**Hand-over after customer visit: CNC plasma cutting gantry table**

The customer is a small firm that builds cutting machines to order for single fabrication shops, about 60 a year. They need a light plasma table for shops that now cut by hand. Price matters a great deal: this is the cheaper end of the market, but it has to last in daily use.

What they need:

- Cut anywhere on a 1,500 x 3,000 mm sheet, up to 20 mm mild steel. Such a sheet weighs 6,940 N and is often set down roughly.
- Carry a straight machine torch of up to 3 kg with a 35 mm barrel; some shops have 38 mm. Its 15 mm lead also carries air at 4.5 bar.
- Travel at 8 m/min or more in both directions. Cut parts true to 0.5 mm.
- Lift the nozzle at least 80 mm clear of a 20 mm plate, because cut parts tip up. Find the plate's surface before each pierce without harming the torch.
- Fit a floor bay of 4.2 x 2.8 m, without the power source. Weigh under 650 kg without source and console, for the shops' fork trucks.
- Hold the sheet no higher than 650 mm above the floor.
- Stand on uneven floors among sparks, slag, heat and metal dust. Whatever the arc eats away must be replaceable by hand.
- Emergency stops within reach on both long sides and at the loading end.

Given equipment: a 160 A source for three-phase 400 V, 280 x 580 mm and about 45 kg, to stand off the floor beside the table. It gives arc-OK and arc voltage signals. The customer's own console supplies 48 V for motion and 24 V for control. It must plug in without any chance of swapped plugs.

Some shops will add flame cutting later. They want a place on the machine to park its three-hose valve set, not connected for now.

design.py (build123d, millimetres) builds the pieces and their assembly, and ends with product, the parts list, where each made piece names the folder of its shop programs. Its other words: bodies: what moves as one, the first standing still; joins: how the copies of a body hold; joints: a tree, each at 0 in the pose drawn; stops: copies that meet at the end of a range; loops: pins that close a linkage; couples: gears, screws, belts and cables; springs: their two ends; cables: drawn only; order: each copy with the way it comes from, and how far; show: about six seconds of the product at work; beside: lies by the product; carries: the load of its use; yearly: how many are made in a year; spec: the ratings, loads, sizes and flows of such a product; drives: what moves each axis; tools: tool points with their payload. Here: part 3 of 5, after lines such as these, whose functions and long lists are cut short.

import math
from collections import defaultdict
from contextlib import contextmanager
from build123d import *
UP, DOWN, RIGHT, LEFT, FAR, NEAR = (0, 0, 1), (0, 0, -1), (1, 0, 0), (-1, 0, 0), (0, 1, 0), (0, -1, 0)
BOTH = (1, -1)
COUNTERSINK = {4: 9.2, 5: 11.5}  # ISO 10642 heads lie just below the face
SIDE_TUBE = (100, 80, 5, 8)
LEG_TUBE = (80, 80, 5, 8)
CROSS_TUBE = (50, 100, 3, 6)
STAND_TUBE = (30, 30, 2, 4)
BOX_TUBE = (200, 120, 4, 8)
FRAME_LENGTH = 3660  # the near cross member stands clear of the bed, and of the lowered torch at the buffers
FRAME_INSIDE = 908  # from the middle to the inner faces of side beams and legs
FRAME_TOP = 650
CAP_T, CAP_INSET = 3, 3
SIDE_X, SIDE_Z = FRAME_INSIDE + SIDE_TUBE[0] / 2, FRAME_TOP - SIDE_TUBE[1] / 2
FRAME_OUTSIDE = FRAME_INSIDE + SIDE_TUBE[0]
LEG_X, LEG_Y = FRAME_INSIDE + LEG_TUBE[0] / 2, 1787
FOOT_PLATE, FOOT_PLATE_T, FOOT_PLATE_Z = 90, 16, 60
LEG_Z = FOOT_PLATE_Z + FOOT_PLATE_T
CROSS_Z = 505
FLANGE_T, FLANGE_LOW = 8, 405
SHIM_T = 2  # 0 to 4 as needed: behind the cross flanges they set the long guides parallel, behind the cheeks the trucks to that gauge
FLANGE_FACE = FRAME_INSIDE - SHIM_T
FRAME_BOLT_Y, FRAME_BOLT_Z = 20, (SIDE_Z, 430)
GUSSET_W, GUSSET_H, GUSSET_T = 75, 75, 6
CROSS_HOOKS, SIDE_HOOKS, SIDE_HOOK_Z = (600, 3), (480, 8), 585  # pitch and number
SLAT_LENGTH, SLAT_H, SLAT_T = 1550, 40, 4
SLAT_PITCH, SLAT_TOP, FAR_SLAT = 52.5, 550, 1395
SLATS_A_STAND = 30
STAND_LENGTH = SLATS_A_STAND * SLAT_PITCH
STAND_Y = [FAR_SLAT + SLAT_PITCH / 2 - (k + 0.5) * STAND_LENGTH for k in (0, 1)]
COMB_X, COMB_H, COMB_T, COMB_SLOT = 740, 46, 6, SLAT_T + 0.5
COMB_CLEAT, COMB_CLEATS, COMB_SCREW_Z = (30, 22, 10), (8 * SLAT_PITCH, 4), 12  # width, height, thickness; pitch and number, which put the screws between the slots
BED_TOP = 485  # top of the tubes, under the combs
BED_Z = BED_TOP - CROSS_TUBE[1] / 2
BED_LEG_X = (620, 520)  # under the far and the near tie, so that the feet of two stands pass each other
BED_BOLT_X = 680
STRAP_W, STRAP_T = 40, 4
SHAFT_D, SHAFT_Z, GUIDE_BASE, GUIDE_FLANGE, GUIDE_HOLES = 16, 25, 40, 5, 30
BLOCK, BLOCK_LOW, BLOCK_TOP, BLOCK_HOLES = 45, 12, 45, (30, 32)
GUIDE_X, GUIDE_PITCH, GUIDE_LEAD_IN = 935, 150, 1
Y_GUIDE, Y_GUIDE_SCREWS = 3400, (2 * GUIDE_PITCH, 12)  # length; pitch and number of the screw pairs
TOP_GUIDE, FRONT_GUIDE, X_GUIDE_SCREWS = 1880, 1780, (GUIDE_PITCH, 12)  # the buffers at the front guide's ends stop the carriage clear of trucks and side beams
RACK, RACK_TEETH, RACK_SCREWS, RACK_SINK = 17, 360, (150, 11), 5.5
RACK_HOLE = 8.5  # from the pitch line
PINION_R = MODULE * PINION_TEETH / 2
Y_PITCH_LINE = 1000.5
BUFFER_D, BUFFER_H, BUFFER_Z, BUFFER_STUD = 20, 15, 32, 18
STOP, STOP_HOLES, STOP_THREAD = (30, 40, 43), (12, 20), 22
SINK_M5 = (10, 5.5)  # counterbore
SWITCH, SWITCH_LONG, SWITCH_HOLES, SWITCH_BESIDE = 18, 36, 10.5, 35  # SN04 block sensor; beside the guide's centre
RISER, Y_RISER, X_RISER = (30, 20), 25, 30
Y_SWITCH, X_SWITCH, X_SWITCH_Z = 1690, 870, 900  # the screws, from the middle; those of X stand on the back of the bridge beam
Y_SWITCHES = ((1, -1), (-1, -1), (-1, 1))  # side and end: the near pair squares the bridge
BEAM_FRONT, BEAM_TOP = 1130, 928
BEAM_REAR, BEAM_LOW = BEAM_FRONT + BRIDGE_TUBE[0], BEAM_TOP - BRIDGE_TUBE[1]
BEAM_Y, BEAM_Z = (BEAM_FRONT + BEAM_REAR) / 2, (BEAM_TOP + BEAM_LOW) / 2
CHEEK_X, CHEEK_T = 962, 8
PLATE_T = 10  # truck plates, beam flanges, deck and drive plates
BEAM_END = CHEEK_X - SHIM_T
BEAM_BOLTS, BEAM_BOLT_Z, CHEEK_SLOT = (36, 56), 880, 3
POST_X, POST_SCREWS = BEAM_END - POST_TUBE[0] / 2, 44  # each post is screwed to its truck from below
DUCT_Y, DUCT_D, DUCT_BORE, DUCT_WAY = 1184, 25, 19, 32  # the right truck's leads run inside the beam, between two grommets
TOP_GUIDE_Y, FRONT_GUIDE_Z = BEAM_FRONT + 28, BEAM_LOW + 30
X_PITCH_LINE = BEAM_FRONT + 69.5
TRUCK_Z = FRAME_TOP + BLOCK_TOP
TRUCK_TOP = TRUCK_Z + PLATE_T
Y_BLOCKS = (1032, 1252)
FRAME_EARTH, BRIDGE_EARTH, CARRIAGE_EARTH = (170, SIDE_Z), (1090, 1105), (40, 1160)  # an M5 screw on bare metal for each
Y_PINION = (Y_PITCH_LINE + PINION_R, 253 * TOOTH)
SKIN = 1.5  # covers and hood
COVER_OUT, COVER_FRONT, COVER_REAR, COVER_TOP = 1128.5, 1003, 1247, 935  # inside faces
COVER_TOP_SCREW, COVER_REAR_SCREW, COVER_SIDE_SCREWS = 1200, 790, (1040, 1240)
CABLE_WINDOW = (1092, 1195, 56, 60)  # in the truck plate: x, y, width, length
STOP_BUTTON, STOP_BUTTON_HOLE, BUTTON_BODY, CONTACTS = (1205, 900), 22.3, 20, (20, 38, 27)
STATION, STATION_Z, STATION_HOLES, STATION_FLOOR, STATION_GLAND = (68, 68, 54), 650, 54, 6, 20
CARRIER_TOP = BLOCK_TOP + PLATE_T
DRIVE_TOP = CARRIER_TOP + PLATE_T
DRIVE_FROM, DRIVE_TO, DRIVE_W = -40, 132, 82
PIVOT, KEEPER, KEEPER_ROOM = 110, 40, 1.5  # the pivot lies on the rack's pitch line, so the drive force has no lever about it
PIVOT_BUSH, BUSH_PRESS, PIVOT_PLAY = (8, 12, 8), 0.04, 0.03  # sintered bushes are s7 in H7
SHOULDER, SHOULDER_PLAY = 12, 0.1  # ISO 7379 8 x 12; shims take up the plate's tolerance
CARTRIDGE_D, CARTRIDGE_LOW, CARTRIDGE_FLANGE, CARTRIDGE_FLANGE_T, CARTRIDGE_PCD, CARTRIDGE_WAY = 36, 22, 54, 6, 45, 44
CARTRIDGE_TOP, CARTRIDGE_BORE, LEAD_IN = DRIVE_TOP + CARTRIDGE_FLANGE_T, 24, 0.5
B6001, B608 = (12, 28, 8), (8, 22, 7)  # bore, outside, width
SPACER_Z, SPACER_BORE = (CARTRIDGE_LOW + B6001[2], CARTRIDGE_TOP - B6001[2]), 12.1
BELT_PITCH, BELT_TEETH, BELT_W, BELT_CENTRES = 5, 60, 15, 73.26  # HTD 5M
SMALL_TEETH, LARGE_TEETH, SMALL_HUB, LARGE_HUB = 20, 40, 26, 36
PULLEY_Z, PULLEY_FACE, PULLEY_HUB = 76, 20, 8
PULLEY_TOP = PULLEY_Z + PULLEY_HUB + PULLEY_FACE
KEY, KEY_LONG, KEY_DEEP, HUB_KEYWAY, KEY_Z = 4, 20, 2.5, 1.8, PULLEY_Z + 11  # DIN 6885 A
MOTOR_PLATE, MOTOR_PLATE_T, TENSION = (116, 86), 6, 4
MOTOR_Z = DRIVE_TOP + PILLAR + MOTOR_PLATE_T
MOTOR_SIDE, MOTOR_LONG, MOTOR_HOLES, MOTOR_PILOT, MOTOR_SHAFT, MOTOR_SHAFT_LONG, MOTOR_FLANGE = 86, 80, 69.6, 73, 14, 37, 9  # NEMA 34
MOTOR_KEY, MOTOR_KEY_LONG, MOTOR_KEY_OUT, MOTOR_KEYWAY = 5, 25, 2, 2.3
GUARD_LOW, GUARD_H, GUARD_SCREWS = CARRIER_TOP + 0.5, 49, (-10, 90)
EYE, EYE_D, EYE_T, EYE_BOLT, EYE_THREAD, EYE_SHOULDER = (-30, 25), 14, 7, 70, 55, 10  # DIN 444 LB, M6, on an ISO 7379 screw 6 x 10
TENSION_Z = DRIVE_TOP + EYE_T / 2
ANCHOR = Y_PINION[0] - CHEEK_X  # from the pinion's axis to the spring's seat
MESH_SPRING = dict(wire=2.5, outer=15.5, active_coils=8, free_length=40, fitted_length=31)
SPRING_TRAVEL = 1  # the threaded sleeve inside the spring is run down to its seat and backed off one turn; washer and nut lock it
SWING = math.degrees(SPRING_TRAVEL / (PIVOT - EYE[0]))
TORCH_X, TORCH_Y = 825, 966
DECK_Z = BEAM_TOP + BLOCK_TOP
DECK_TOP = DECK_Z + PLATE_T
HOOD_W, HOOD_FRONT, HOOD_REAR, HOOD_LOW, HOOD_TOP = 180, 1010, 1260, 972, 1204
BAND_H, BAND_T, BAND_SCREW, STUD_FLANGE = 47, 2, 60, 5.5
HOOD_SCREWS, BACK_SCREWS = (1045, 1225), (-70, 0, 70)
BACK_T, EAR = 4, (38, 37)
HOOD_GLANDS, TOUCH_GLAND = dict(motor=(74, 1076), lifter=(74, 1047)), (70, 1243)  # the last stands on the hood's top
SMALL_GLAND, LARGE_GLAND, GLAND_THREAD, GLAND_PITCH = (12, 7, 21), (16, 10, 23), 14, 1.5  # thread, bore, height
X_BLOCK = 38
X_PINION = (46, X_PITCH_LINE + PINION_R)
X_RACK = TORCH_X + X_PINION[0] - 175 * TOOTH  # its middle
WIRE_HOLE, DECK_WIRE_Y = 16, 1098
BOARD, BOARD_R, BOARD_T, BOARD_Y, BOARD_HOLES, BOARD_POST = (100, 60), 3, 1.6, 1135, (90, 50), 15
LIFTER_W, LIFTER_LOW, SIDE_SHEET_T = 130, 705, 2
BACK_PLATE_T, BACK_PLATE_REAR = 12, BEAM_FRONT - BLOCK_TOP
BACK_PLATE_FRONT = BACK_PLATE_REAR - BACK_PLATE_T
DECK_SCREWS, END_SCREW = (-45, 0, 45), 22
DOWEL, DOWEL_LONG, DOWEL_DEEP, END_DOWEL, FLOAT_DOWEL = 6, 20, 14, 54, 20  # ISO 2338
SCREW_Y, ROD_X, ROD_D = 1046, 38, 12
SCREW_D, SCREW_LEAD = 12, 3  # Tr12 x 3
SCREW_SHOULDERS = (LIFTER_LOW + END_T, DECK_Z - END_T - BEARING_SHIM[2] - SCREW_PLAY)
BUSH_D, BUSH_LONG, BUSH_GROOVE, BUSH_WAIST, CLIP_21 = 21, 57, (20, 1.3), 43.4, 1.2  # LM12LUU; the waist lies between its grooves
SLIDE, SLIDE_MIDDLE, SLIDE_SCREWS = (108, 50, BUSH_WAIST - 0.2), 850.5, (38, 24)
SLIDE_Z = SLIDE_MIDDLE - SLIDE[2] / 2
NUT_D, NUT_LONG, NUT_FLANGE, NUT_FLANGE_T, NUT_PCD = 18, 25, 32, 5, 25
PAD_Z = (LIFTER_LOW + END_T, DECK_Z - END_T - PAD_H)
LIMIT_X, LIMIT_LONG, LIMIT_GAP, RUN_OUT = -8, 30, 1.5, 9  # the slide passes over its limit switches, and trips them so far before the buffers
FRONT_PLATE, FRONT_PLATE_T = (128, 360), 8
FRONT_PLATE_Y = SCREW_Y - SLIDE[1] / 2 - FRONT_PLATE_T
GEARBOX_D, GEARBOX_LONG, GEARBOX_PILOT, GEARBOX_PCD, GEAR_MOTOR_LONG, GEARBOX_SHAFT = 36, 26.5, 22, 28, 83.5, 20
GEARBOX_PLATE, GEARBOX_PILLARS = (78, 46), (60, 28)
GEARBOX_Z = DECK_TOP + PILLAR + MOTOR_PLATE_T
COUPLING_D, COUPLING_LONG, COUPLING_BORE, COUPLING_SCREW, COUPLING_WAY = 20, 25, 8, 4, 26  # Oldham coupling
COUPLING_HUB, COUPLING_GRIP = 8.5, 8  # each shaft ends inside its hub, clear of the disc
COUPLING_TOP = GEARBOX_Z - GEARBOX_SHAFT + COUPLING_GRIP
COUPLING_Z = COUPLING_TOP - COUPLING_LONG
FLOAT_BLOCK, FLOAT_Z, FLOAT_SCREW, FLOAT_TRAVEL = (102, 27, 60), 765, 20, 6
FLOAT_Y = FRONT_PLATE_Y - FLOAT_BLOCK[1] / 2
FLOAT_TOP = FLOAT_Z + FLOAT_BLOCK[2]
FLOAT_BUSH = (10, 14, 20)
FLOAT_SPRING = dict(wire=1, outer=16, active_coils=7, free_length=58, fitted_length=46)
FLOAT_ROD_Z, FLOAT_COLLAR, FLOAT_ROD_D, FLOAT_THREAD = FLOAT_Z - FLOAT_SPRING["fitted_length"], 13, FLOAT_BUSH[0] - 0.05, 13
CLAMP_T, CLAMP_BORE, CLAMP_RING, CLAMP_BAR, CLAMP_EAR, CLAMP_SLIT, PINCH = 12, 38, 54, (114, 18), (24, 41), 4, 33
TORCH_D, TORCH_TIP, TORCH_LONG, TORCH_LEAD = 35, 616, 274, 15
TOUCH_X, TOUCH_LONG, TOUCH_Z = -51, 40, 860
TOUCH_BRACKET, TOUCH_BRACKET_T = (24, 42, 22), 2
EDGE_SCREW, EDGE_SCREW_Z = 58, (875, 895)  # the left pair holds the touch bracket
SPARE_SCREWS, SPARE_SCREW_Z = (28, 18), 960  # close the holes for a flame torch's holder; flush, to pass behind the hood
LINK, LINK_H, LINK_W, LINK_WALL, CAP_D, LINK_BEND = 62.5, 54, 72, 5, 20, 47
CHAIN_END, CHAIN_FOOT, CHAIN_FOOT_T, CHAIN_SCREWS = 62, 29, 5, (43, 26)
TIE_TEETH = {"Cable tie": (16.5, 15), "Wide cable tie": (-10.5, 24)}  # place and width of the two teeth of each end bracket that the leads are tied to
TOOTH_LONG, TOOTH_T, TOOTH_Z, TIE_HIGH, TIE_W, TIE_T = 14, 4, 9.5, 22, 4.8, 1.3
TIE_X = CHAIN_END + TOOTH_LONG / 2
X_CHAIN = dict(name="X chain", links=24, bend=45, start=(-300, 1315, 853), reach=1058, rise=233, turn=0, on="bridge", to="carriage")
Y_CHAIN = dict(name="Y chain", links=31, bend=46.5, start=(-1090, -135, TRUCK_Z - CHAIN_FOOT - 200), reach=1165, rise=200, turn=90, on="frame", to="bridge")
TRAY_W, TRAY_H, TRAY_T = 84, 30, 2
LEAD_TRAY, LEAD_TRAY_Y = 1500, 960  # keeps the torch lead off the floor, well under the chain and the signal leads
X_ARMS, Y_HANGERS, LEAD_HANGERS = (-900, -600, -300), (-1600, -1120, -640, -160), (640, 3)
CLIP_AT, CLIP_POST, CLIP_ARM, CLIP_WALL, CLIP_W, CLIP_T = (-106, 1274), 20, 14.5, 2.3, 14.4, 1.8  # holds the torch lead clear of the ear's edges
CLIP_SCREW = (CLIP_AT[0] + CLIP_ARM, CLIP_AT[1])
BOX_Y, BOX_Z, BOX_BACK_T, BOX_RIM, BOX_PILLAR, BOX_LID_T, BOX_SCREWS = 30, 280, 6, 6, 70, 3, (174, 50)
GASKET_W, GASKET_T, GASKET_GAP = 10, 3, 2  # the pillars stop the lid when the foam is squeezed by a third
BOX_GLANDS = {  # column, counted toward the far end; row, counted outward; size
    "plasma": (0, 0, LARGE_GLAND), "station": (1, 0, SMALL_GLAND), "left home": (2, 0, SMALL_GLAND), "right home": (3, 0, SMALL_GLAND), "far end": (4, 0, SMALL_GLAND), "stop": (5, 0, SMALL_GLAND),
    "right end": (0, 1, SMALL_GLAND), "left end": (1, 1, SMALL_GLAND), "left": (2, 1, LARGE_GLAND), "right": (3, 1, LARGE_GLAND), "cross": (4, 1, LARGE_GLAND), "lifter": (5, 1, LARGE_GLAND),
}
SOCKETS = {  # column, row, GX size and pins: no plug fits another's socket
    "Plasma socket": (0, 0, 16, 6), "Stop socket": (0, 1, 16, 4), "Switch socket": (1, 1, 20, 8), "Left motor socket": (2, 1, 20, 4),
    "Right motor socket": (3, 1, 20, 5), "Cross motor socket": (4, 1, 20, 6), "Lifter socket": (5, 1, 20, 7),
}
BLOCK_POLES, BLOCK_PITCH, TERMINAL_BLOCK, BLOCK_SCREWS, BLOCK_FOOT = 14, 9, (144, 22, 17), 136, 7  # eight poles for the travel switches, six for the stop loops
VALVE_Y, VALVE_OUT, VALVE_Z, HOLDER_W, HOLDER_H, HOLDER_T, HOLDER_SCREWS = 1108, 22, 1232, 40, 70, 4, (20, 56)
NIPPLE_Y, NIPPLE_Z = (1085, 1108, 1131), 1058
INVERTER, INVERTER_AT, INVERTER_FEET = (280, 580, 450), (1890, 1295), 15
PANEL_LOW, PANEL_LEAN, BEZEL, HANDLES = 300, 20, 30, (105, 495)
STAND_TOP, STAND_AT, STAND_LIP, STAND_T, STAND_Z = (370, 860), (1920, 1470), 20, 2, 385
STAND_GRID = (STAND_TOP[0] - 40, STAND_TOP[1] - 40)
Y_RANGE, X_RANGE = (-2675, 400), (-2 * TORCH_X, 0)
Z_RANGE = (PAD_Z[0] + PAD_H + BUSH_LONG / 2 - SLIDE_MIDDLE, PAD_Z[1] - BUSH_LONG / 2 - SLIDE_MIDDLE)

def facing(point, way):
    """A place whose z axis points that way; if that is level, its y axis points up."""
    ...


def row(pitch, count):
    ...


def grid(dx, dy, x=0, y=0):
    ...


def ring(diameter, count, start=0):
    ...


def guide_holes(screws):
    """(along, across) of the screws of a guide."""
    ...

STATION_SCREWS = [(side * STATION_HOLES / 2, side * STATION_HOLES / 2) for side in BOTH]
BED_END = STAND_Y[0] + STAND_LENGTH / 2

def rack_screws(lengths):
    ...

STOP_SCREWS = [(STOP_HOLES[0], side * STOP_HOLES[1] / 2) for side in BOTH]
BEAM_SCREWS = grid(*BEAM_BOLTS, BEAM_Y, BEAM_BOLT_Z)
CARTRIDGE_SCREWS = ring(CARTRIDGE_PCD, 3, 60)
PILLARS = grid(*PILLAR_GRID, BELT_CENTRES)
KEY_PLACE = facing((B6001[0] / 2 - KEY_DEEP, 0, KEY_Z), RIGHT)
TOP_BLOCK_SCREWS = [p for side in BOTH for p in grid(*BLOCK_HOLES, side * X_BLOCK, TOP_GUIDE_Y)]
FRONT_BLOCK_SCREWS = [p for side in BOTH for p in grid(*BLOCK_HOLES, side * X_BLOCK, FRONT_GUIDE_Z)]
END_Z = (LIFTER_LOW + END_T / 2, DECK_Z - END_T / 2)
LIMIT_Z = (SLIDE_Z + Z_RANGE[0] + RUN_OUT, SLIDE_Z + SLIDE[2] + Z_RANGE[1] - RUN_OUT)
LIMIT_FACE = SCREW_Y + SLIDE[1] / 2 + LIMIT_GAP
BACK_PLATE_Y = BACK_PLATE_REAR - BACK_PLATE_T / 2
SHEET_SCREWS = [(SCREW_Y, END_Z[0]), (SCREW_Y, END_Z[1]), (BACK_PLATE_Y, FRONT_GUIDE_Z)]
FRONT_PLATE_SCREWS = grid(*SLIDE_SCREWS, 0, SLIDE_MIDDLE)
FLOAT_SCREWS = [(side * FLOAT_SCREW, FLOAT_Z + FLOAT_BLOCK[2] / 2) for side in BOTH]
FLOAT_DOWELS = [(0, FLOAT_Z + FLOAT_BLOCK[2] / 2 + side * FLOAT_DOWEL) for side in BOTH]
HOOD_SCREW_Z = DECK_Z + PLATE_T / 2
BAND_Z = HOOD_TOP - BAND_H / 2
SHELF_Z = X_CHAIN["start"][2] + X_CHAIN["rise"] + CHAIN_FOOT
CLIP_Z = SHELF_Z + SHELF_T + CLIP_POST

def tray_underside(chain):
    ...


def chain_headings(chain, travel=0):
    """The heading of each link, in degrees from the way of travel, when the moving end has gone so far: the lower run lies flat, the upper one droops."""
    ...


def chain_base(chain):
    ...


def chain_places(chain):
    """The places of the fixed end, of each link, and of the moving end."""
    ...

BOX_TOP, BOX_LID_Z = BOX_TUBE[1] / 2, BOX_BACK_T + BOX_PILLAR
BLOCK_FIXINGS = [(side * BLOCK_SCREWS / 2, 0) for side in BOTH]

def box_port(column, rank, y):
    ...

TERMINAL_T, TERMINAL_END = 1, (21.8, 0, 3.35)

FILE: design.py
def circlip(groove, t, back, lug):
    """DIN 471, as it sits in its groove; the gap is toward -y."""
    r = groove / 2
    with BuildPart() as clip:
        with BuildSketch():
            with Locations((0, 0.2 * back)):
                Circle(r + 0.8 * back)
            Rectangle(3 * lug, r + lug, align=(Align.CENTER, Align.MAX))
            Circle(r + lug, mode=Mode.INTERSECT)
            Circle(r, mode=Mode.SUBTRACT)
            Rectangle(lug, r + lug, align=(Align.CENTER, Align.MAX), mode=Mode.SUBTRACT)
            with Locations(*[(side * lug, -math.sqrt((r + lug / 2) ** 2 - lug ** 2)) for side in BOTH]):
                Circle(lug / 4, mode=Mode.SUBTRACT)
        extrude(amount=t)
    return clip.part


# ---------------------------------------------------------------- putting it together
# Welds are MIG fillets, stitched on sheet. Comb cleats are welded with a comb screwed on as a gauge, so that any comb fits. The crush sleeves are welded in hand-ground chamfers and dressed flush; drawn square
# Guide and rack seats, sleeve ends, bolted faces and earth points are masked from the powder. Guides are shimmed straight on the raw tube.
# The left long guide is set to a wire and the right one parallel to it; the trucks' shims are then picked until the bridge rolls freely.
# Set screws, shoulder screws, pillars, spring sleeves and all screws on the bridge and carriage go in with medium threadlocker.

PLACES, BODIES = defaultdict(list), defaultdict(list, frame=[])
ORDER, JOINS, JOINTS, LOOPS, COUPLES, SPRINGS, DRIVES, STOPS, BESIDE = ([] for _ in range(9))
NOW = dict(frame=Location(), body="frame", steps=ORDER)


@contextmanager
def within(frame=Location(), body=None, steps=None):
    """What is put inside is placed in this frame, and belongs to this body."""
    before = dict(NOW)
    NOW.update(frame=before["frame"] * frame, body=body or before["body"], steps=before["steps"] if steps is None else steps)
    yield
    NOW.update(before)


def point(p):
    return [round(v, 4) for v in (NOW["frame"] * Pos(p)).position]


def direction(way):
    return [round(a - b, 4) for a, b in zip(point(way), point((0, 0, 0)))]


def copies(name, places):
    PLACES[name] += [NOW["frame"] * place for place in places]
    names = [f"{name}-{k + 1}" for k in range(len(PLACES[name]))][-len(places):]
    BODIES[NOW["body"]] += names
    return names


def step(names, way=UP, travel=60):
    """way: where they come from, or how they are fitted in place."""
    NOW["steps"].append({"put": list(names), "in_place": way} if isinstance(way, str) else {"put": list(names), "from": direction(way), "travel": travel})
    return names


def put(name, places, way=UP, travel=60, join=None, to=()):
    """One step of the assembly. join: how each copy is joined to those in to."""
    names = step(copies(name, places if isinstance(places, list) else [places]), way, travel)
    JOINS.extend([copy, other, join] for copy in names for other in to)
    return names


@contextmanager
def group(name, way=UP, travel=60):
    """What is built on the bench first, and then put as one."""
    steps = []
    with within(steps=steps):
        yield
    ORDER.append({"group": name, "steps": steps})
    step(["@" + name], way, travel)


def fasten(name, way, points, travel=40):
    return put(name, [facing(p, way) for p in points], way, travel)


def bolt(length, way, points, grip):
    """M10 bolts with washers and nuts."""
    back, under = tuple(-v for v in way), [Vector(p) - Vector(way) * grip for p in points]
    fasten(f"Hexagon bolt M10x{length}", way, points, length + 10)
    fasten("Washer M10", back, under, 25)
    fasten("Nut M10", back, [p - Vector(way) * 2 for p in under], 25)


def sink(d, length, way, points):
    fasten(f"Countersunk screw M{d}x{length}", way, [Vector(p) - Vector(way) * ((COUNTERSINK[d] - 2.24 * d) / 2) for p in points])


def bearing(name, place, way, body, travel=20):
    """Its inner ring turns with that body."""
    outer = copies(f"Bearing {name} outer ring", [place])
    with within(body=body):
        step(outer + copies(f"Bearing {name} inner ring", [place]), way, travel)


def joint(name, kind, on, moves, at, axis, **more):
    JOINTS.append({"name": name, "type": kind, "on": on, "moves": moves, "at": point(at), "axis": direction(axis), **more})


def spring(name, place, way, length, ends):
    copy = put(name, place, way, length + 20)[0]
    SPRINGS.append({"copy": copy, "from": [ends[0], point(place.position)], "to": [ends[1], point((place * Pos(0, 0, length)).position)]})


def feet(legs, points):
    for leg, (x, y) in zip(legs, points):
        put("Foot plate", Pos(x, y, FOOT_PLATE_Z), DOWN, join="weld", to=[leg])
    put("Lock nut M16", [Pos(x, y, FOOT_PLATE_Z - 8) for x, y in points], DOWN)
    put("Levelling foot", [Pos(x, y, 0) for x, y in points], DOWN, 70)


def build_guide(name, screws):
    """Along x, standing on z = 0."""
    rail = put(name, Pos())
    fasten("Cap screw M5x12", UP, [(s, u, GUIDE_FLANGE) for s, u in guide_holes(screws)])
    return rail


def build_rack(name, lengths, place):
    with within(place):
        rack = put(name, Pos())
        fasten("Cap screw M5x20", UP, [(s, -RACK_HOLE, RACK - RACK_SINK) for s in rack_screws(lengths)])
    return rack


def build_stops(length):
    """At both ends of a guide that runs along x."""
    for turn in (0, 180):
        with within(Rot(0, 0, turn) * Pos(length / 2 + BUFFER_H, 0, 0)):
            with group(f"end stop {len(PLACES['Stop block']) + 1}"):
                put("Stop block", Pos())
                fasten("Buffer", LEFT, [(0, 0, BUFFER_Z)])
            fasten("Cap screw M5x45", UP, [(x, y, STOP[2] - SINK_M5[1]) for x, y in STOP_SCREWS], 55)


def build_switch(place, name, high):
    with within(place):
        put(name, Pos(), RIGHT)
        put("Travel switch", Pos(0, 0, high), RIGHT)
        fasten(f"Cap screw M3x{high + 20}", UP, [(0, side * SWITCH_HOLES / 2, high + SWITCH - 3.2) for side in BOTH], 60)


TERMINALS = {}


def build_earth(name, place, turns, screw):
    """Ring terminals, turned so many degrees, under a screw of their own."""
    with within(place):
        for k, turn in enumerate(turns):
            put("Ring terminal", Pos(0, 0, k * TERMINAL_T) * Rot(0, 0, turn), UP, 15)
            TERMINALS[name, k] = PLACES["Ring terminal"][-1]
        fasten("Washer M5", UP, [(0, 0, len(turns) * TERMINAL_T)], 15)
        fasten(screw, UP, [(0, 0, len(turns) * TERMINAL_T + 1)], 20)


BOX, CROSS_HOOK_Z = facing((-FRAME_INSIDE - LEG_TUBE[0], BOX_Y, BOX_Z), LEFT), CROSS_Z - TORCH_LEAD / 2

def build_frame():
    """Gives the rack of each side."""
    beams, racks = {}, {}
    for side, hand in zip(BOTH, ("right", "left")):
        with within(Rot(0, 0, 90 - 90 * side)), group(f"{hand} side frame", RIGHT, 250):
            beams[side] = put("Side beam", Pos(SIDE_X, 0, SIDE_Z))
            for way in (FAR, NEAR):
                put("Station plate" if side < 0 and way == FAR else "Beam cap", facing((SIDE_X, way[1] * (FRAME_LENGTH / 2 - CAP_T), SIDE_Z), way), way, join="weld", to=beams[side])
            legs = put("End leg", [Pos(LEG_X, end * LEG_Y, LEG_Z) for end in BOTH], DOWN, join="weld", to=beams[side])
            legs += put("Middle leg", Pos(LEG_X, 0, LEG_Z), DOWN, join="weld", to=beams[side])
            for end, leg in zip(BOTH, legs):
                for name, z, tube in zip(("Beam sleeve", "Leg sleeve"), FRAME_BOLT_Z, (beams[side], [leg])):
                    put(name, [facing((FRAME_INSIDE, end * LEG_Y + k * FRAME_BOLT_Y, z), RIGHT) for k in BOTH], RIGHT, 110, "weld", tube)
            if side < 0:
                with within(Rot(0, 0, 180)):
                    hangers = put("Tray hanger", [Pos(-FRAME_OUTSIDE, y, tray_underside(Y_CHAIN)) for y in Y_HANGERS], LEFT, join="weld", to=beams[side])
                    put("Long tray", chain_base(Y_CHAIN) * Pos(0, 0, -CHAIN_FOOT), join="weld", to=hangers)
                    hangers = put("Tray hanger", [Pos(-FRAME_OUTSIDE, LEAD_TRAY_Y + y, tray_underside(Y_CHAIN)) for y in row(*LEAD_HANGERS)], LEFT, join="weld", to=beams[side])
                    put("Lead tray", Pos(Y_CHAIN["start"][0], LEAD_TRAY_Y, tray_underside(Y_CHAIN) + TRAY_T) * Rot(0, 0, 90), join="weld", to=hangers)
                    with within(BOX):
                        back = put("Box back", Pos(), join="weld", to=legs[-1:])
                        put("Box body", Pos(), join="weld", to=back)
            put("Lead hook", [Pos(FRAME_OUTSIDE, y, SIDE_HOOK_Z) for y in row(*SIDE_HOOKS)], RIGHT, join="weld", to=beams[side])
            feet(legs, [(LEG_X, y) for y in (LEG_Y, -LEG_Y, 0)])
        if side > 0:
            for end, name in zip(BOTH, ("far", "near")):
                with within(Pos(0, end * LEG_Y, 0)), group(f"{name} cross frame", (0, end, 0), 420):
                    member = put("Cross member", Pos(0, 0, CROSS_Z))
                    if end > 0:
                        put("Bed strap", [Pos(k * BED_BOLT_X, BED_END - LEG_Y, BED_Z) for k in BOTH], DOWN, join="weld", to=member)
                    put("Lead hook", [Pos(x, end * CROSS_TUBE[0] / 2, CROSS_HOOK_Z) * Rot(0, 0, 90 * end) for x in row(*CROSS_HOOKS)], (0, end, 0), join="weld", to=member)
                    for turn in (0, 180):
                        with within(Rot(0, 0, turn)):
                            flange = put("Cross flange", facing((FLANGE_FACE, 0, 0), LEFT), RIGHT, join="weld", to=member)
                            put("Gusset", facing((FLANGE_FACE - FLANGE_T, -GUSSET_T / 2, CROSS_Z + CROSS_TUBE[1] / 2), FAR), UP, 100, "weld", member + flange)
    for side in BOTH:
        put("Frame shim", [facing((side * FRAME_INSIDE, end * LEG_Y, 0), (-side, 0, 0)) for end in BOTH], UP, 260)
        for z, length, wide in zip(FRAME_BOLT_Z, (130, 110), (SIDE_TUBE[0], LEG_TUBE[0])):
            bolt(length, (-side, 0, 0), [(side * (FLANGE_FACE - FLANGE_T), y, z) for y in (end * LEG_Y + k * FRAME_BOLT_Y for end in BOTH for k in BOTH)], FLANGE_T + SHIM_T + wide)
    put("Return lug", facing((BED_BOLT_X, BED_END + STRAP_T, BED_Z), FAR) * Rot(0, 0, 180), FAR, 30)
    for x, lug in ((BED_BOLT_X, 3), (-BED_BOLT_X, 0)):
        bolt(70, FAR, [(x, BED_END + STRAP_T + lug, BED_Z)], CROSS_TUBE[0] + STRAP_T + lug)
    for side in BOTH:
        with within(Pos(side * GUIDE_X, 0, FRAME_TOP) * Rot(0, 0, 90)):
            build_guide("Long guide", Y_GUIDE_SCREWS)
        racks[side] = build_rack("Long rack", 2, Pos(side * Y_PITCH_LINE, 0, FRAME_TOP) * Rot(0, 0, -90 * side))
    return racks


def build_bed():
    combs, across = [], (-COMB_X, 0, COMB_X)
    for y, name in zip(STAND_Y, ("far", "near")):
        with within(Pos(0, y, 0)), group(f"{name} bed stand", NEAR, 300):
            ties = put("Bed tie", Pos(0, (STAND_LENGTH - CROSS_TUBE[0]) / 2, BED_Z))
            stringers = put("Bed stringer", [Pos(x, 0, BED_Z) for x in across], NEAR, join="weld", to=ties)
            ties += put("Bed tie", Pos(0, -(STAND_LENGTH - CROSS_TUBE[0]) / 2, BED_Z), NEAR, join="weld", to=stringers)
            for end, x, tie in zip(BOTH, BED_LEG_X, ties):
                points = [(side * x, end * (STAND_LENGTH - CROSS_TUBE[0]) / 2) for side in BOTH]
                put("Tie sleeve", [facing((side * BED_BOLT_X, end * STAND_LENGTH / 2, BED_Z), (0, -end, 0)) for side in BOTH], (0, end, 0), 60, "weld", [tie])
                feet(put("Bed leg", [Pos(*p, LEG_Z) for p in points], DOWN, join="weld", to=[tie]), points)
            for x, stringer in zip(across, stringers):
                put("Comb cleat", [facing((x + COMB_T / 2, s, BED_TOP), RIGHT) for s in row(*COMB_CLEATS)], join="weld", to=[stringer])
            combs.append([put("Comb", facing((x - COMB_T / 2, 0, BED_TOP), RIGHT))[0] for x in across])
            fasten("Cap screw M6x16", LEFT, [(x - COMB_T / 2, s, BED_TOP + COMB_SCREW_Z) for x in across for s in row(*COMB_CLEATS)])
    tie = CROSS_TUBE[0]
    bolt(120, FAR, [(side * BED_BOLT_X, BED_END - STAND_LENGTH + tie, BED_Z) for side in BOTH], 2 * tie)
    for y, bearers in zip(STAND_Y, combs):
        put("Slat", [Pos(0, y + s, SLAT_TOP - SLAT_H) for s in row(SLAT_PITCH, SLATS_A_STAND)], UP, 220, "rests", bearers)


def build_drive(name, axis, carrier, anchor, rack, side, turning):
    """In the drive unit's frame. The rack lies toward side * y; turning is the pinion's sense when the axis goes forward."""
    swing, pinion, rotor = f"{name} swing", f"{name} pinion", f"{name} motor"
    toward, away, pivot, eye = (0, side, 0), (0, -side, 0), (PIVOT, side * PINION_R), (EYE[0], side * EYE[1])
    hand = Rot(90 + 90 * side, 0, 0)
    with within(body=swing):
        with group(f"{name} drive", UP, 40):
            plate = put("Drive plate", Pos(0, 0, CARRIER_TOP if side < 0 else DRIVE_TOP) * hand)
            put("Pivot bush", Pos(*pivot, CARRIER_TOP + (PLATE_T - PIVOT_BUSH[2]) / 2), UP, 20, "press", plate)
            put("Pillar M5x40", [Pos(x, y, DRIVE_TOP) for x, y in PILLARS])
        with within(body=carrier):
            fasten("Shim pack", UP, [(*p, DRIVE_TOP + SHOULDER_PLAY) for p in (pivot, (KEEPER, 0))])
            fasten("Shoulder screw", UP, [(*p, CARRIER_TOP) for p in (pivot, (KEEPER, 0))])
        fasten("Eye bolt", away, [(*eye, TENSION_Z)], 65)
        fasten("Eye screw", UP, [(*eye, DRIVE_TOP)])
        with group(f"{name} cartridge", UP, 80):
            cartridge = put("Cartridge", Pos())
            bearing("6001", Pos(0, 0, CARTRIDGE_LOW), DOWN, pinion)
            JOINS.append([BODIES[swing][-1], cartridge[0], "press"])
            with within(body=pinion):  # a tube on the spacer backs the inner ring while the shaft is pressed in
                put("Bearing spacer", Pos(0, 0, SPACER_Z[0]))
                shaft = put("Pinion shaft", Pos(), DOWN, 90)
            bearing("6001", Pos(0, 0, SPACER_Z[1]), UP, pinion, 50)
            JOINS.extend([copy, shaft[0], "press"] for copy in BODIES[pinion] if "inner ring" in copy)
            with within(body=pinion):
                put("Circlip 12", Pos(0, 0, CARTRIDGE_TOP), "opened", join="snap", to=shaft)
                put("Key", KEY_PLACE, RIGHT, 15)
        fasten("Cap screw M4x12", UP, [(x, y, CARTRIDGE_TOP) for x, y in CARTRIDGE_SCREWS])
        seat = ANCHOR + MESH_SPRING["fitted_length"]
        stop = fasten("Spring sleeve", toward, [(EYE[0], side * (ANCHOR + SPRING_TRAVEL), TENSION_Z)], 55)
        spring("Mesh spring", facing((EYE[0], side * ANCHOR, TENSION_Z), toward), toward, MESH_SPRING["fitted_length"], (carrier, swing))
        fasten("Spring washer", toward, [(EYE[0], side * seat, TENSION_Z)], 20)
        fasten("Self-locking nut M6", toward, [(EYE[0], side * (seat + 1.6), TENSION_Z)], 20)

        def build_pulley(size, bore, way, seat):
            """seat: the radius of the key's back."""
            wheel = put(size + " pulley", Pos(0, 0, PULLEY_Z), way, 40)
            for out, r in ((RIGHT, seat), (FAR, bore / 2)):
                fasten("Set screw M4x6", out, [Vector(out) * (r + 6) + Vector(0, 0, PULLEY_Z + PULLEY_HUB / 2)], 14)
            return wheel

        with within(body=pinion):
            large = build_pulley("Large", B6001[0], UP, B6001[0] / 2 - KEY_DEEP + KEY)
        with within(Pos(BELT_CENTRES, 0, 0)):
            with group(f"{name} motor set", away, 100):
                put("Motor plate", Pos(0, 0, MOTOR_Z - MOTOR_PLATE_T))
                motor = copies("Stepper motor", [Pos(0, 0, MOTOR_Z)])
                with within(body=rotor):
                    motor += copies("Stepper shaft", [Pos(0, 0, MOTOR_Z)])
                step(motor, UP, 50)
                fasten("Cap screw M6x16", UP, [(x, y, MOTOR_Z + MOTOR_FLANGE) for x, y in grid(MOTOR_HOLES, MOTOR_HOLES)], 95)
                with within(body=rotor):
                    small = build_pulley("Small", MOTOR_SHAFT, DOWN, MOTOR_SHAFT / 2 + MOTOR_KEY_OUT)
        belt = put("Belt", Pos(0, 0, PULLEY_TOP - PULLEY_FACE / 2), "wound")  # an endless belt, slipped over the pulleys while the motor plate is loose
        fasten("Cap screw M5x12", UP, [(x, y, MOTOR_Z) for x, y in PILLARS])
        if axis == "Y":
            put("Belt guard", Pos(0, 0, GUARD_LOW + GUARD_H / 2) * hand, away, 100)
            fasten("Button screw M4x10", away, [(x, -side * (DRIVE_W / 2 + SKIN), CARRIER_TOP + PLATE_T / 2) for x in GUARD_SCREWS], 15)
    joint(f"{name} mesh", "hinge", carrier, swing, (*pivot, DRIVE_TOP), (0, 0, side), range=[0, round(SWING, 2)])
    joint(pinion, "hinge", swing, pinion, (0, 0, CARTRIDGE_TOP), UP)
    joint(rotor, "hinge", swing, rotor, (BELT_CENTRES, 0, MOTOR_Z), UP)
    STOPS.append({"joint": f"{name} mesh", "at": round(SWING, 2), "between": stop + anchor})
    COUPLES.append({"follows": pinion, "drive": axis, "ratio": round(turning * math.degrees(1 / PINION_R), 5), "between": shaft + rack})
    COUPLES.append({"follows": rotor, "drive": pinion, "ratio": LARGE_TEETH / SMALL_TEETH, "between": small + large, "belt": belt[0]})
    # 2.25 N m running and 4.5 N m holding, doubled by the belt, on the pinion's 15 mm radius, less losses.
    # Running, the belt pulls the motor's shaft with 140 N at 17 from its face; the motor bears 220 N at 20.
    # The spring presses the pinion in with 260 N, against 200 N that part the teeth at the peak. The sleeve stops a lift at 0.8, with a contact ratio of 1.25.
    DRIVES.append({"joint": axis, "by": motor, "rated": 270, "peak": 540, "speed": 167})


def build_lifter():
    """In the carriage's frame."""
    back = put("Back plate", facing((0, BACK_PLATE_REAR, 0), NEAR))
    put("Guide block", [facing((side * X_BLOCK, BEAM_FRONT, FRONT_GUIDE_Z), NEAR) for side in BOTH], FAR)
    fasten("Cap screw M5x16", NEAR, [(x, BACK_PLATE_FRONT + SINK_M5[1], z) for x, z in FRONT_BLOCK_SCREWS])

    def end_block(place, z, way, travel):
        put("End block", place, way, travel)
        dowels = fasten("Dowel pin 6x20", FAR, [(side * END_DOWEL, BACK_PLATE_REAR - DOWEL_LONG, z) for side in BOTH])
        JOINS.extend([dowel, back[0], "press"] for dowel in dowels)
        fasten("Cap screw M5x25", FAR, [(side * END_SCREW, BACK_PLATE_REAR, z) for side in BOTH])

    def buffers(z, end):
        for side, rod, bush in zip(BOTH, rods, ("Ball bush-1", "Ball bush-2")):
            pad = put("Lifter buffer", Pos(side * ROD_X, SCREW_Y, z), UP, DECK_Z - z + 10, "press", [rod])
            STOPS.append({"joint": "Z", "at": end, "between": [bush, pad[0]]})

    end_block(Pos(0, SCREW_Y, LIFTER_LOW), END_Z[0], NEAR, 60)
    rods = put("Guide rod", [Pos(side * ROD_X, SCREW_Y, LIFTER_LOW) for side in BOTH])
    buffers(PAD_Z[0], Z_RANGE[0])
    with within(Pos(0, SCREW_Y, 0), "slide"), group("slide", UP, 280):
        middle, top = SLIDE_MIDDLE, SLIDE_Z + SLIDE[2]
        put("Slide", Pos(0, 0, SLIDE_Z))
        for side in BOTH:
            bush = put("Ball bush", Pos(side * ROD_X, 0, middle))
            put("Circlip 21", [Pos(side * ROD_X, 0, z) for z in (middle + BUSH_WAIST / 2, middle - BUSH_WAIST / 2 - CLIP_21)], "opened", join="snap", to=bush)
        with within(body="screw"):
            screw = copies("Lead screw", [Pos()])
        screw += copies("Lead nut", [Pos(0, 0, top)])
        step(screw, UP, 180)
        fasten("Cap screw M4x12", UP, [(x, y, top + NUT_FLANGE_T) for x, y in ring(NUT_PCD, 4, 45)])
        with within(body="carriage"):  # pressed on by their inner rings
            bearing("608", Pos(0, 0, SCREW_SHOULDERS[0] - B608[2]), DOWN, "screw")
            bearing("608", Pos(0, 0, SCREW_SHOULDERS[1]), UP, "screw", 60)
    buffers(PAD_Z[1], Z_RANGE[1])
    put("Bearing shim", Pos(0, SCREW_Y, SCREW_SHOULDERS[1] + B608[2]))
    end_block(Pos(0, SCREW_Y, DECK_Z) * Rot(0, 180, 0), END_Z[1], UP, 60)
    JOINS.extend([copy, screw[0], "press"] for copy in BODIES["screw"] if copy.startswith("Bearing"))
    fasten("Set screw M5x10", NEAR, [(side * ROD_X, SCREW_Y - ROD_D / 2 - 10, z) for side in BOTH for z in END_Z])
    COUPLES.append({"follows": "screw", "drive": "Z", "ratio": -360 / SCREW_LEAD, "between": screw, "unit": True})


def build_limits():
    """Screwed in from behind to their gap, and locked."""
    fasten("Limit switch", FAR, [(LIMIT_X, LIMIT_FACE, z) for z in LIMIT_Z], 20)
    fasten("Thin nut M8x1", FAR, [(LIMIT_X, BACK_PLATE_REAR, z) for z in LIMIT_Z], 25)


def build_deck():
    with group("deck"):
        deck = put("Deck", Pos(0, 0, DECK_Z))
        put("Spring anchor", facing((X_PINION[0] - EYE[0], X_PINION[1] - ANCHOR + CHEEK_T, DECK_TOP), NEAR), join="weld", to=deck)
        put("Guide block", [Pos(side * X_BLOCK, TOP_GUIDE_Y, BEAM_TOP) for side in BOTH], DOWN)
        sink(5, 20, UP, [(x, y, DECK_TOP) for x, y in TOP_BLOCK_SCREWS])
        fasten("Deck grommet", UP, [(0, DECK_WIRE_Y, DECK_TOP)], 20)
    fasten("Cap screw M6x20", UP, [(x, BACK_PLATE_Y, DECK_TOP) for x in DECK_SCREWS])


def build_lifter_drive():
    """The two 608s alone hold the screw: the coupling passes torque, and gives way to the gearbox's offset and tilt."""
    with within(Pos(0, SCREW_Y, 0)):
        put("Pillar M5x40", [Pos(x, y, DECK_TOP) for x, y in grid(*GEARBOX_PILLARS)])
        with within(body="screw"):
            hubs = copies("Coupling hub", [facing((0, 0, COUPLING_Z), UP), facing((0, 0, COUPLING_TOP), DOWN)])
            step(hubs + copies("Coupling disc", [Pos(0, 0, COUPLING_Z + COUPLING_HUB)]))
            fasten("Set screw M4x6", RIGHT, [(3 + 6, 0, COUPLING_Z + COUPLING_SCREW)], 15)
        with group("lifter motor"):
            put("Gearbox plate", Pos(0, 0, GEARBOX_Z - MOTOR_PLATE_T))
            motor = copies("Gear motor", [Pos(0, 0, GEARBOX_Z)])
            with within(body="screw"):
                motor += copies("Gear motor shaft", [Pos(0, 0, GEARBOX_Z)])
            step(motor)
            fasten("Cap screw M3x10", DOWN, [(x, y, GEARBOX_Z - MOTOR_PLATE_T) for x, y in ring(GEARBOX_PCD, 4, 45)])
        fasten("Cap screw M5x12", UP, [(x, y, GEARBOX_Z) for x, y in grid(*GEARBOX_PILLARS)])
        with within(body="screw"):  # the motor's hub is locked last, with a feeler gauge between it and the disc
            fasten("Set screw M4x6", RIGHT, [(3 + 6, 0, COUPLING_TOP - COUPLING_SCREW)], 15)
    # 0.2 N m at 1.6 A and 0.38 N m at the driver's 2.9 A limit, through a Tr12 x 3 screw of 34 % efficiency, which holds the slide without current.
    # The driver shorts the motor whenever it isn't driven, which stops it from 1100 rpm in about 1.5 mm.
    DRIVES.append({"joint": "Z", "by": motor, "rated": 140, "peak": 270, "speed": 55})
    posts = grid(*BOARD_HOLES, 0, BOARD_Y)
    put("Pillar M3x15", [Pos(x, y, DECK_TOP) for x, y in posts])
    put("Lifter board", Pos(0, BOARD_Y, DECK_TOP + BOARD_POST))
    fasten("Cap screw M3x6", UP, [(x, y, DECK_TOP + BOARD_POST + BOARD_T) for x, y in posts])


TOUCH_FACE = FLOAT_TOP + CLAMP_T + FLOAT_TRAVEL + 0.5  # it switches when the torch has risen 3.5, with 2.5 left for the lifter to stop in


def build_torch_holder():
    with within(body="slide"):
        with group("front plate", NEAR):
            plate = put("Front plate", facing((0, FRONT_PLATE_Y + FRONT_PLATE_T, 0), NEAR))
            put("Dowel pin 6x20", [facing((x, FRONT_PLATE_Y + FRONT_PLATE_T, z), NEAR) for x, z in FLOAT_DOWELS], NEAR, 20, "press", plate)
            sink(4, 8, NEAR, [(x, FRONT_PLATE_Y, z) for x, z in grid(*SPARE_SCREWS, 0, SPARE_SCREW_Z)])
            fasten("Button screw M4x6", NEAR, [(EDGE_SCREW, FRONT_PLATE_Y, z) for z in EDGE_SCREW_Z])
        fasten("Button screw M6x20", NEAR, [(x, FRONT_PLATE_Y, z) for x, z in FRONT_PLATE_SCREWS])
        with group("float", NEAR, 80):
            block = put("Float block", Pos(0, FLOAT_Y, FLOAT_Z))
            for z, way in ((FLOAT_Z, DOWN), (FLOAT_TOP - FLOAT_BUSH[2], UP)):
                put("Float bush", [Pos(side * ROD_X, FLOAT_Y, z) for side in BOTH], way, 30, "press", block)
            with within(body="float"):
                rods = put("Float rod", [Pos(side * ROD_X, FLOAT_Y, FLOAT_ROD_Z) for side in BOTH], DOWN, 70)
                for side in BOTH:
                    spring("Float spring", Pos(side * ROD_X, FLOAT_Y, FLOAT_ROD_Z), DOWN, FLOAT_SPRING["fitted_length"], ("float", "slide"))
                heights, clamps = (FLOAT_ROD_Z - CLAMP_T, FLOAT_TOP), []
                for z, way, head in zip(heights, (DOWN, UP), (0, CLAMP_T)):
                    clamps += put("Torch clamp", Pos(0, TORCH_Y, z), way)
                    fasten("Cap screw M5x20", way, [(side * ROD_X, FLOAT_Y, z + head) for side in BOTH])
        fasten("Cap screw M5x35", NEAR, [(x, FRONT_PLATE_Y - FLOAT_BLOCK[1], z) for x, z in FLOAT_SCREWS], 45)
        put("Touch bracket", Pos(TOUCH_X, FRONT_PLATE_Y, TOUCH_Z), NEAR)
        fasten("Button screw M4x10", NEAR, [(-EDGE_SCREW, FRONT_PLATE_Y - TOUCH_BRACKET_T, z) for z in EDGE_SCREW_Z])
        put("Thin nut M8x1", Pos(TOUCH_X, FLOAT_Y, TOUCH_Z - 4), NEAR)
        put("Touch sensor", Pos(TOUCH_X, FLOAT_Y, TOUCH_FACE))
        put("Thin nut M8x1", Pos(TOUCH_X, FLOAT_Y, TOUCH_Z + TOUCH_BRACKET_T))
    with within(Pos(0, TORCH_Y, 0), "float"):
        sleeves = [put("Clamp sleeve", Pos(0, 0, z), UP, 20, "clamp", [clamp])[0] for z, clamp in zip(heights, clamps)]
        torch = [copies(name, [Pos(0, 0, TORCH_TIP)])[0] for name in ("Torch", "Torch cap", "Torch nozzle", "Swirl ring", "Electrode")]
        step(torch, UP, 240)
        JOINS.extend([copy, torch[0], "clamp"] for copy in sleeves)
        fasten("Cap screw M5x20", RIGHT, [(CLAMP_EAR[0] / 2, -PINCH, z + CLAMP_T / 2) for z in heights])
    STOPS.append({"joint": "float", "at": 0, "between": [clamps[1], block[0]]})
    STOPS.append({"joint": "float", "at": FLOAT_TRAVEL, "between": [rods[0], "Float bush-1"]})
    for side in BOTH:
        out = side * (LIFTER_W + SIDE_SHEET_T) / 2
        put("Side sheet", facing((out - SIDE_SHEET_T / 2, 0, 0), RIGHT), (side, 0, 0), 20)
        fasten("Button screw M4x10", (side, 0, 0), [(out + side * SIDE_SHEET_T / 2, y, z) for y, z in SHEET_SCREWS], 20)


def build_gland(size, at, way, wall):
    names = ("Cable gland", "Gland nut") if size == SMALL_GLAND else ("Large gland", "Large gland nut")
    fasten(names[0], way, [at], 25)
    fasten(names[1], tuple(-v for v in way), [Vector(at) - Vector(way) * wall], 20)


def build_hood():
    right = HOOD_W / 2
    with group("hood back", FAR, 30):
        back = put("Hood back", facing((0, HOOD_REAR + BACK_T, 0), NEAR))
        put("Chain shelf", Pos(0, 0, SHELF_Z), FAR, join="weld", to=back)
        for x, z in HOOD_GLANDS.values():
            build_gland(LARGE_GLAND, (x, HOOD_REAR + BACK_T, z), FAR, BACK_T)
        put("Pillar M5x20", Pos(*CLIP_SCREW, CLIP_Z - CLIP_POST), UP, 20)
        put("Lead clip", Pos(*CLIP_AT, CLIP_Z), FAR, 30)
        fasten("Cap screw M5x10", UP, [(*CLIP_SCREW, CLIP_Z + CLIP_T)], 20)
        x, z = CARRIAGE_EARTH
        build_earth("carriage", facing((x, HOOD_REAR + BACK_T, z), FAR), [-90], "Cap screw M5x14")
        fasten("Self-locking nut M5", NEAR, [(x, HOOD_REAR, z)], 20)
    fasten("Cap screw M5x16", FAR, [(x, HOOD_REAR + BACK_T, HOOD_SCREW_Z) for x in BACK_SCREWS], 25)
    with group("hood", UP, 260):
        front = put("Hood front", Pos())
        put("Hood top", Pos(), join="weld", to=front)
        build_gland(SMALL_GLAND, (*TOUCH_GLAND, HOOD_TOP), UP, SKIN)
        with group("hood band", NEAR):
            band = put("Hood band", facing((0, HOOD_FRONT, BAND_Z), NEAR))
            put("Weld stud", [facing((side * BAND_SCREW, HOOD_FRONT, BAND_Z), FAR) for side in BOTH], FAR, join="weld", to=band)
        fasten("Flange nut", FAR, [(side * BAND_SCREW, HOOD_FRONT + SKIN, BAND_Z) for side in BOTH])
        put("Valve holder", Pos(right, VALVE_Y, VALVE_Z), RIGHT)
        fasten("Button screw M4x6", LEFT, [(right - SKIN, VALVE_Y + side * HOLDER_SCREWS[0] / 2, VALVE_Z - HOLDER_SCREWS[1]) for side in BOTH])
        put("Valve set", Pos(right + VALVE_OUT, VALVE_Y, VALVE_Z))
        fasten("Nut M10", DOWN, [(right + VALVE_OUT, VALVE_Y, VALVE_Z - HOLDER_T)])
        fasten("Hose nipple", RIGHT, [(right, y, NIPPLE_Z) for y in NIPPLE_Y])
        fasten("Thin nut M8x1", LEFT, [(right - SKIN, y, NIPPLE_Z) for y in NIPPLE_Y])
    for side in BOTH:
        fasten("Button screw M4x10", (side, 0, 0), [(side * right, y, HOOD_SCREW_Z) for y in HOOD_SCREWS], 20)

def build_bridge(racks):
    cheeks = {}
    with within(body="bridge"):
        with group("bridge", FAR, 750):
            beam = put("Bridge beam", Pos(0, BEAM_Y, BEAM_Z))
            for side in BOTH:
                put("Beam flange", facing((side * (BEAM_END - PLATE_T / 2) - PLATE_T / 2, 0, 0), RIGHT), (side, 0, 0), join="weld", to=beam)
                post = put("Truck post", Pos(side * POST_X, BEAM_Y, TRUCK_TOP + PLATE_T), DOWN, join="weld", to=beam)
                put("Post foot", Pos(side * POST_X, BEAM_Y, TRUCK_TOP), DOWN, join="weld", to=post)
            arms = put("Tray arm", [Pos(x, BEAM_REAR, tray_underside(X_CHAIN)) for x in X_ARMS], FAR, join="weld", to=beam)
            put("Cross tray", chain_base(X_CHAIN) * Pos(0, 0, -CHAIN_FOOT), join="weld", to=arms)
            front = facing((0, BEAM_FRONT, FRONT_GUIDE_Z), NEAR)
            for name, place in (("Top guide", Pos(0, TOP_GUIDE_Y, BEAM_TOP)), ("Front guide", front)):
                with within(place):
                    build_guide(name, X_GUIDE_SCREWS)
            rack = build_rack("Cross rack", 1, Pos(X_RACK, X_PITCH_LINE, BEAM_TOP))
            with within(Pos(TORCH_X, 0, 0), "carriage"):
                with group("carriage", RIGHT, 260):
                    build_lifter()
                    build_limits()
                    build_deck()
                    build_lifter_drive()
                    build_torch_holder()
                with within(Pos(*X_PINION, BEAM_TOP) * Rot(0, 0, 180)):
                    build_drive("cross", "X", "carriage", ["Spring anchor-1"], rack, 1, -1)
            with within(front):
                build_stops(FRONT_GUIDE)
            for side, hand in zip(BOTH, ("right", "left")):
                build_switch(facing((side * X_SWITCH, BEAM_REAR, X_SWITCH_Z), FAR) * Rot(0, 0, 90 + 90 * side), "Tall riser", X_RISER)
                with group(f"{hand} truck", DOWN, 250):
                    plate = put("Truck plate", Pos(0, 0, TRUCK_Z) if side > 0 else Pos(0, 0, TRUCK_TOP) * Rot(0, 180, 0))
                    cheek = facing((side * (CHEEK_X + CHEEK_T / 2) - CHEEK_T / 2, 0, 0), RIGHT)
                    cheeks[side] = put("Cheek", cheek, join="weld", to=plate)
                    put("Guide block", [Pos(side * GUIDE_X, y, FRAME_TOP) * Rot(0, 0, 90) for y in Y_BLOCKS], DOWN)
                    fasten("Cap screw M5x20", UP, [(x, y, TRUCK_TOP) for block in Y_BLOCKS for x, y in grid(*BLOCK_HOLES[::-1], side * GUIDE_X, block)])
                put("Bridge shim", facing((side * (BEAM_END + SHIM_T / 2) - SHIM_T / 2, 0, 0), RIGHT), UP, 130)
                fasten("Button screw M8x20", DOWN, [(side * POST_X, BEAM_Y + k * POST_SCREWS / 2, TRUCK_Z) for k in BOTH])  # low heads: these pass over the guide, the next lie beside the motor
                fasten("Button screw M8x20", (side, 0, 0), [(side * (CHEEK_X + CHEEK_T), y, z) for y, z in BEAM_SCREWS])
                fasten("Duct grommet", (side, 0, 0), [(side * (CHEEK_X + CHEEK_T), DUCT_Y, BEAM_BOLT_Z)], 20)
                put("Notch trim", cheek, FAR, 45, "clamp", cheeks[side])
                if side < 0:
                    put("Window trim", Pos(-CABLE_WINDOW[0], CABLE_WINDOW[1], TRUCK_Z), "opened", join="clamp", to=plate)
        for side, hand in zip(BOTH, ("right", "left")):
            with within(Pos(side * Y_PINION[0], Y_PINION[1], FRAME_TOP) * Rot(0, 0, -90)):
                build_drive(hand, "Y", "bridge", cheeks[side], racks[side], -side, side)
    for side in BOTH:
        with within(Pos(side * GUIDE_X, 0, FRAME_TOP) * Rot(0, 0, 90)):
            build_stops(Y_GUIDE)
    for side, end in Y_SWITCHES:
        build_switch(Pos(side * (GUIDE_X + SWITCH_BESIDE), end * Y_SWITCH, FRAME_TOP) * Rot(0, 0, 90 * end), "Switch riser", Y_RISER)


def build_covers():
    for side, hand in zip(BOTH, ("Right", "Left")):
        with group(f"{hand.lower()} cover", (side, 0, 0), 200):
            cover = put(f"{hand} cover", Pos())
            cover += put("Cover back", facing((0, COVER_REAR + (1 + side) * SKIN / 2, 0), (0, -side, 0)), FAR, join="weld", to=cover)
            put("Cover side", facing((side * (COVER_OUT + SKIN / 2) - SKIN / 2, 0, 0), RIGHT), (side, 0, 0), join="weld", to=cover)
            with within(facing((side * (COVER_OUT + SKIN), *STOP_BUTTON), (side, 0, 0))):
                put("Stop button", Pos())
                fasten("Stop button nut", DOWN, [(0, 0, -SKIN)], 30)
                fasten("Stop contacts", DOWN, [(0, 0, -BUTTON_BODY)], 30)
        x = side * (CHEEK_X + CHEEK_T / 2)
        fasten("Button screw M4x10", UP, [(x, COVER_TOP_SCREW, COVER_TOP + SKIN)], 20)
        fasten("Button screw M4x10", FAR, [(x, COVER_REAR + SKIN, COVER_REAR_SCREW)], 12)
        fasten("Button screw M4x10", (side, 0, 0), [(side * (COVER_OUT + SKIN), y, TRUCK_Z + PLATE_T / 2) for y in COVER_SIDE_SCREWS], 20)


def chain_bends(chain, travel=0):
    """The bend at each pin."""
    heads = [180, *chain_headings(chain, travel)]
    return [a - b for a, b in zip(heads, heads[1:])]


def tie_leads(end, way):
    for name, (y, _) in TIE_TEETH.items():
        put(name, Pos(way * TIE_X, y, TOOTH_Z + TOOTH_T), "tied", join="tie", to=end[:1])


def build_chain(chain):
    fixed, *links, moving = chain_places(chain)
    name, before = chain["name"], chain["on"]
    with within(fixed, before):
        end = put("Chain fixed end", Pos(), DOWN)
        screws = [(-CHAIN_SCREWS[0], side * CHAIN_SCREWS[1] / 2) for side in BOTH]
        fasten("Cap screw M5x14", DOWN, [(x, y, CHAIN_FOOT - CHAIN_FOOT_T) for x, y in screws])
        fasten("Self-locking nut M5", UP, [(x, y, CHAIN_FOOT + TRAY_T) for x, y in screws])
        tie_leads(end, -1)
    for k, (place, bend) in enumerate(zip(links, chain_bends(chain)), 1):
        with within(place, f"{name} link {k}"):
            step(copies("Chain link", [Pos()]) + copies("Pivot caps", [Pos()]), "opened")
            joint(f"{name} pin {k}", "hinge", before, NOW["body"], (0, 0, 0), FAR, range=[round(-bend - 0.5, 2), round(LINK_BEND - bend, 2)], limp=True)
            before = NOW["body"]
    with within(moving, chain["to"]):
        end = step(copies("Chain moving end", [Pos()]) + copies("Pivot caps", [Pos()]), "opened")
        fasten("Cap screw M5x10", DOWN, [(CHAIN_SCREWS[0], side * CHAIN_SCREWS[1] / 2, CHAIN_FOOT - CHAIN_FOOT_T) for side in BOTH])
        tie_leads(end, 1)
        LOOPS.append({"between": [before, chain["to"]], "at": point((0, 0, 0)), "axis": direction(FAR)})


def build_box():
    wall, posts = BOX_TUBE[2], grid(*BOX_SCREWS)
    with within(BOX):
        put("Terminal block", Pos(0, 0, BOX_BACK_T), UP, 80)
        fasten("Cap screw M4x12", UP, [(x, y, BOX_BACK_T + BLOCK_FOOT) for x, y in BLOCK_FIXINGS], 80)
        for column, rank, size in BOX_GLANDS.values():
            build_gland(size, box_port(column, rank, BOX_TOP), FAR, wall)
        for name, (column, rank, size, _) in SOCKETS.items():
            put(name, facing(box_port(column, rank, wall - BOX_TOP), NEAR), FAR, 20)
            fasten("Socket nut" if size == 20 else "Small socket nut", NEAR, [box_port(column, rank, -BOX_TOP)], 20)
        put("Pillar M5x70", [Pos(x, y, BOX_BACK_T) for x, y in posts], UP, 90)
        with group("box lid"):
            lid = put("Box lid", Pos(0, 0, BOX_LID_Z))
            put("Box gasket", Pos(0, 0, BOX_LID_Z - GASKET_T), DOWN, join="glue", to=lid)
        fasten("Cap screw M5x10", UP, [(x, y, BOX_LID_Z + BOX_LID_T) for x, y in posts])


STATION_PLACE = facing((-SIDE_X, -FRAME_LENGTH / 2, STATION_Z), NEAR)


def build_station():
    with within(STATION_PLACE):
        step(copies("Stop station", [Pos()]) + copies("Station button", [Pos(0, 0, STATION[2])]))
        fasten("Cap screw M4x12", UP, [(x, y, STATION_FLOOR) for x, y in STATION_SCREWS], 110)


INVERTER_PLACE = Pos(*INVERTER_AT, STAND_Z + INVERTER_FEET)


def build_inverter():
    first = len(BODIES["frame"])
    with within(Pos(*STAND_AT, 0)), group("inverter stand"):
        top = put("Stand top", Pos(0, 0, STAND_Z))
        legs = put("Stand leg", [Pos(x, y, 0) for x, y in grid(*STAND_GRID)], DOWN, join="weld", to=top)
        (wide, long), tube = STAND_GRID, STAND_TUBE[0]
        z = STAND_Z - STAND_T - tube / 2
        for side, along, across in zip(BOTH, (legs[:2], legs[2:]), (legs[::2], legs[1::2])):
            put("Stand rail", facing((side * wide / 2, (tube - long) / 2, z), FAR), DOWN, join="weld", to=along)
            put("Stand tie", facing(((tube - wide) / 2, side * long / 2, z), RIGHT), DOWN, join="weld", to=across)
    with within(INVERTER_PLACE):
        parts = [copies(name, [Pos()])[0] for name in ("Inverter", "Inverter grille", "Inverter panel")]
        step(parts + copies("Inverter handle", [Pos(0, y, INVERTER[2]) for y in HANDLES]))
    JOINS.append([parts[0], top[0], "rests"])
    BESIDE.extend(BODIES["frame"][first:])


def build_machine():
    build_bed()
    build_bridge(build_frame())
    with within(Pos(TORCH_X, 0, 0), "carriage"):
        build_hood()
    for chain in (X_CHAIN, Y_CHAIN):
        build_chain(chain)
    with within(body="bridge"):
        build_earth("bridge", Pos(-BRIDGE_EARTH[0], BRIDGE_EARTH[1], TRUCK_TOP), [90, -90], "Cap screw M5x12")
        build_covers()
    build_earth("frame", facing((-FRAME_OUTSIDE, *FRAME_EARTH), LEFT), [-90, 0], "Cap screw M5x10")
    build_box()
    build_station()
    build_inverter()


joint("Y", "slide", "frame", "bridge", (GUIDE_X, BEAM_Y, FRAME_TOP + SHAFT_Z), FAR, range=Y_RANGE)
joint("X", "slide", "bridge", "carriage", (TORCH_X, TOP_GUIDE_Y, BEAM_TOP + SHAFT_Z), RIGHT, range=X_RANGE)
joint("Z", "slide", "carriage", "slide", (TORCH_X + ROD_X, SCREW_Y, SLIDE_Z), UP, range=Z_RANGE)
joint("screw", "hinge", "carriage", "screw", (TORCH_X, SCREW_Y, DECK_Z), UP)
joint("float", "slide", "slide", "float", (TORCH_X + ROD_X, FLOAT_Y, FLOAT_Z), UP, range=[0, FLOAT_TRAVEL])
build_machine()


# ---------------------------------------------------------------- leads and hoses
# Supply rails, all from the console, where each has its own breaker; it plugs into the box on the left middle leg:
#   48 V, 12 A: three stepper drivers of 7.8 A peak. GX20 sockets of 4, 5 and 6 pins, and 4 x 1 mm2 screened, to the left, right and cross motors (5.5 A a phase).
#   24 V, 3 A: the 7-pin socket, and 7 x 0.5 mm2 screened, to the lifter board's screw plug: supply, return, and through optocouplers
#     the height controller's up and down, the touch and limit signals, and their common. The board's 3 A fuse and DRV8871 feed the gear motor (2.9 A limit).
#     Each limit switch of the lifter takes away its own direction, as does a broken lead, and the driver then brakes. All three sensor leads are screened, clamped and filtered.
#   24 V, 0.5 A: the 8-pin socket: supply, return, screen and the normally closed signals of the five travel switches, which meet on the terminal block.
#   24 V, 0.1 A: the small 4-pin socket: two loops, each through one contact of all three stop buttons, to the console's safety relay.
#     That drops the contactor which feeds the steppers and the lifter, and opens the torch's start line.
#   Inverter: three-phase 400 V in, 160 A out through the torch lead (with air and pilot arc). It returns through sheet, slats, combs and their cleats,
#     the bolted sleeves between the two bed stands, and 35 mm2 from the bed's lug.
#     Its CNC socket reaches the small 6-pin socket by three screened pairs: torch start, arc-OK, and the divided arc voltage by which the height controller holds the torch.
#     That lead and the right home switch's go round the near end, the torch lead round the far end.
#   Earth: 4 mm2 from the workshop's earth point to the frame, and on through both chains to bridge and carriage. The straps earth the bed.

THICK, STOP_LEAD, THIN, SENSOR_LEAD, BEND = 8.5, 5, 4, 3.5, 3.05  # diameters, and the radius of a bend in diameters
GREY, EARTH = "dark grey plastic", "#9cb820 plastic"
CAR = Pos(TORCH_X, 0, 0)
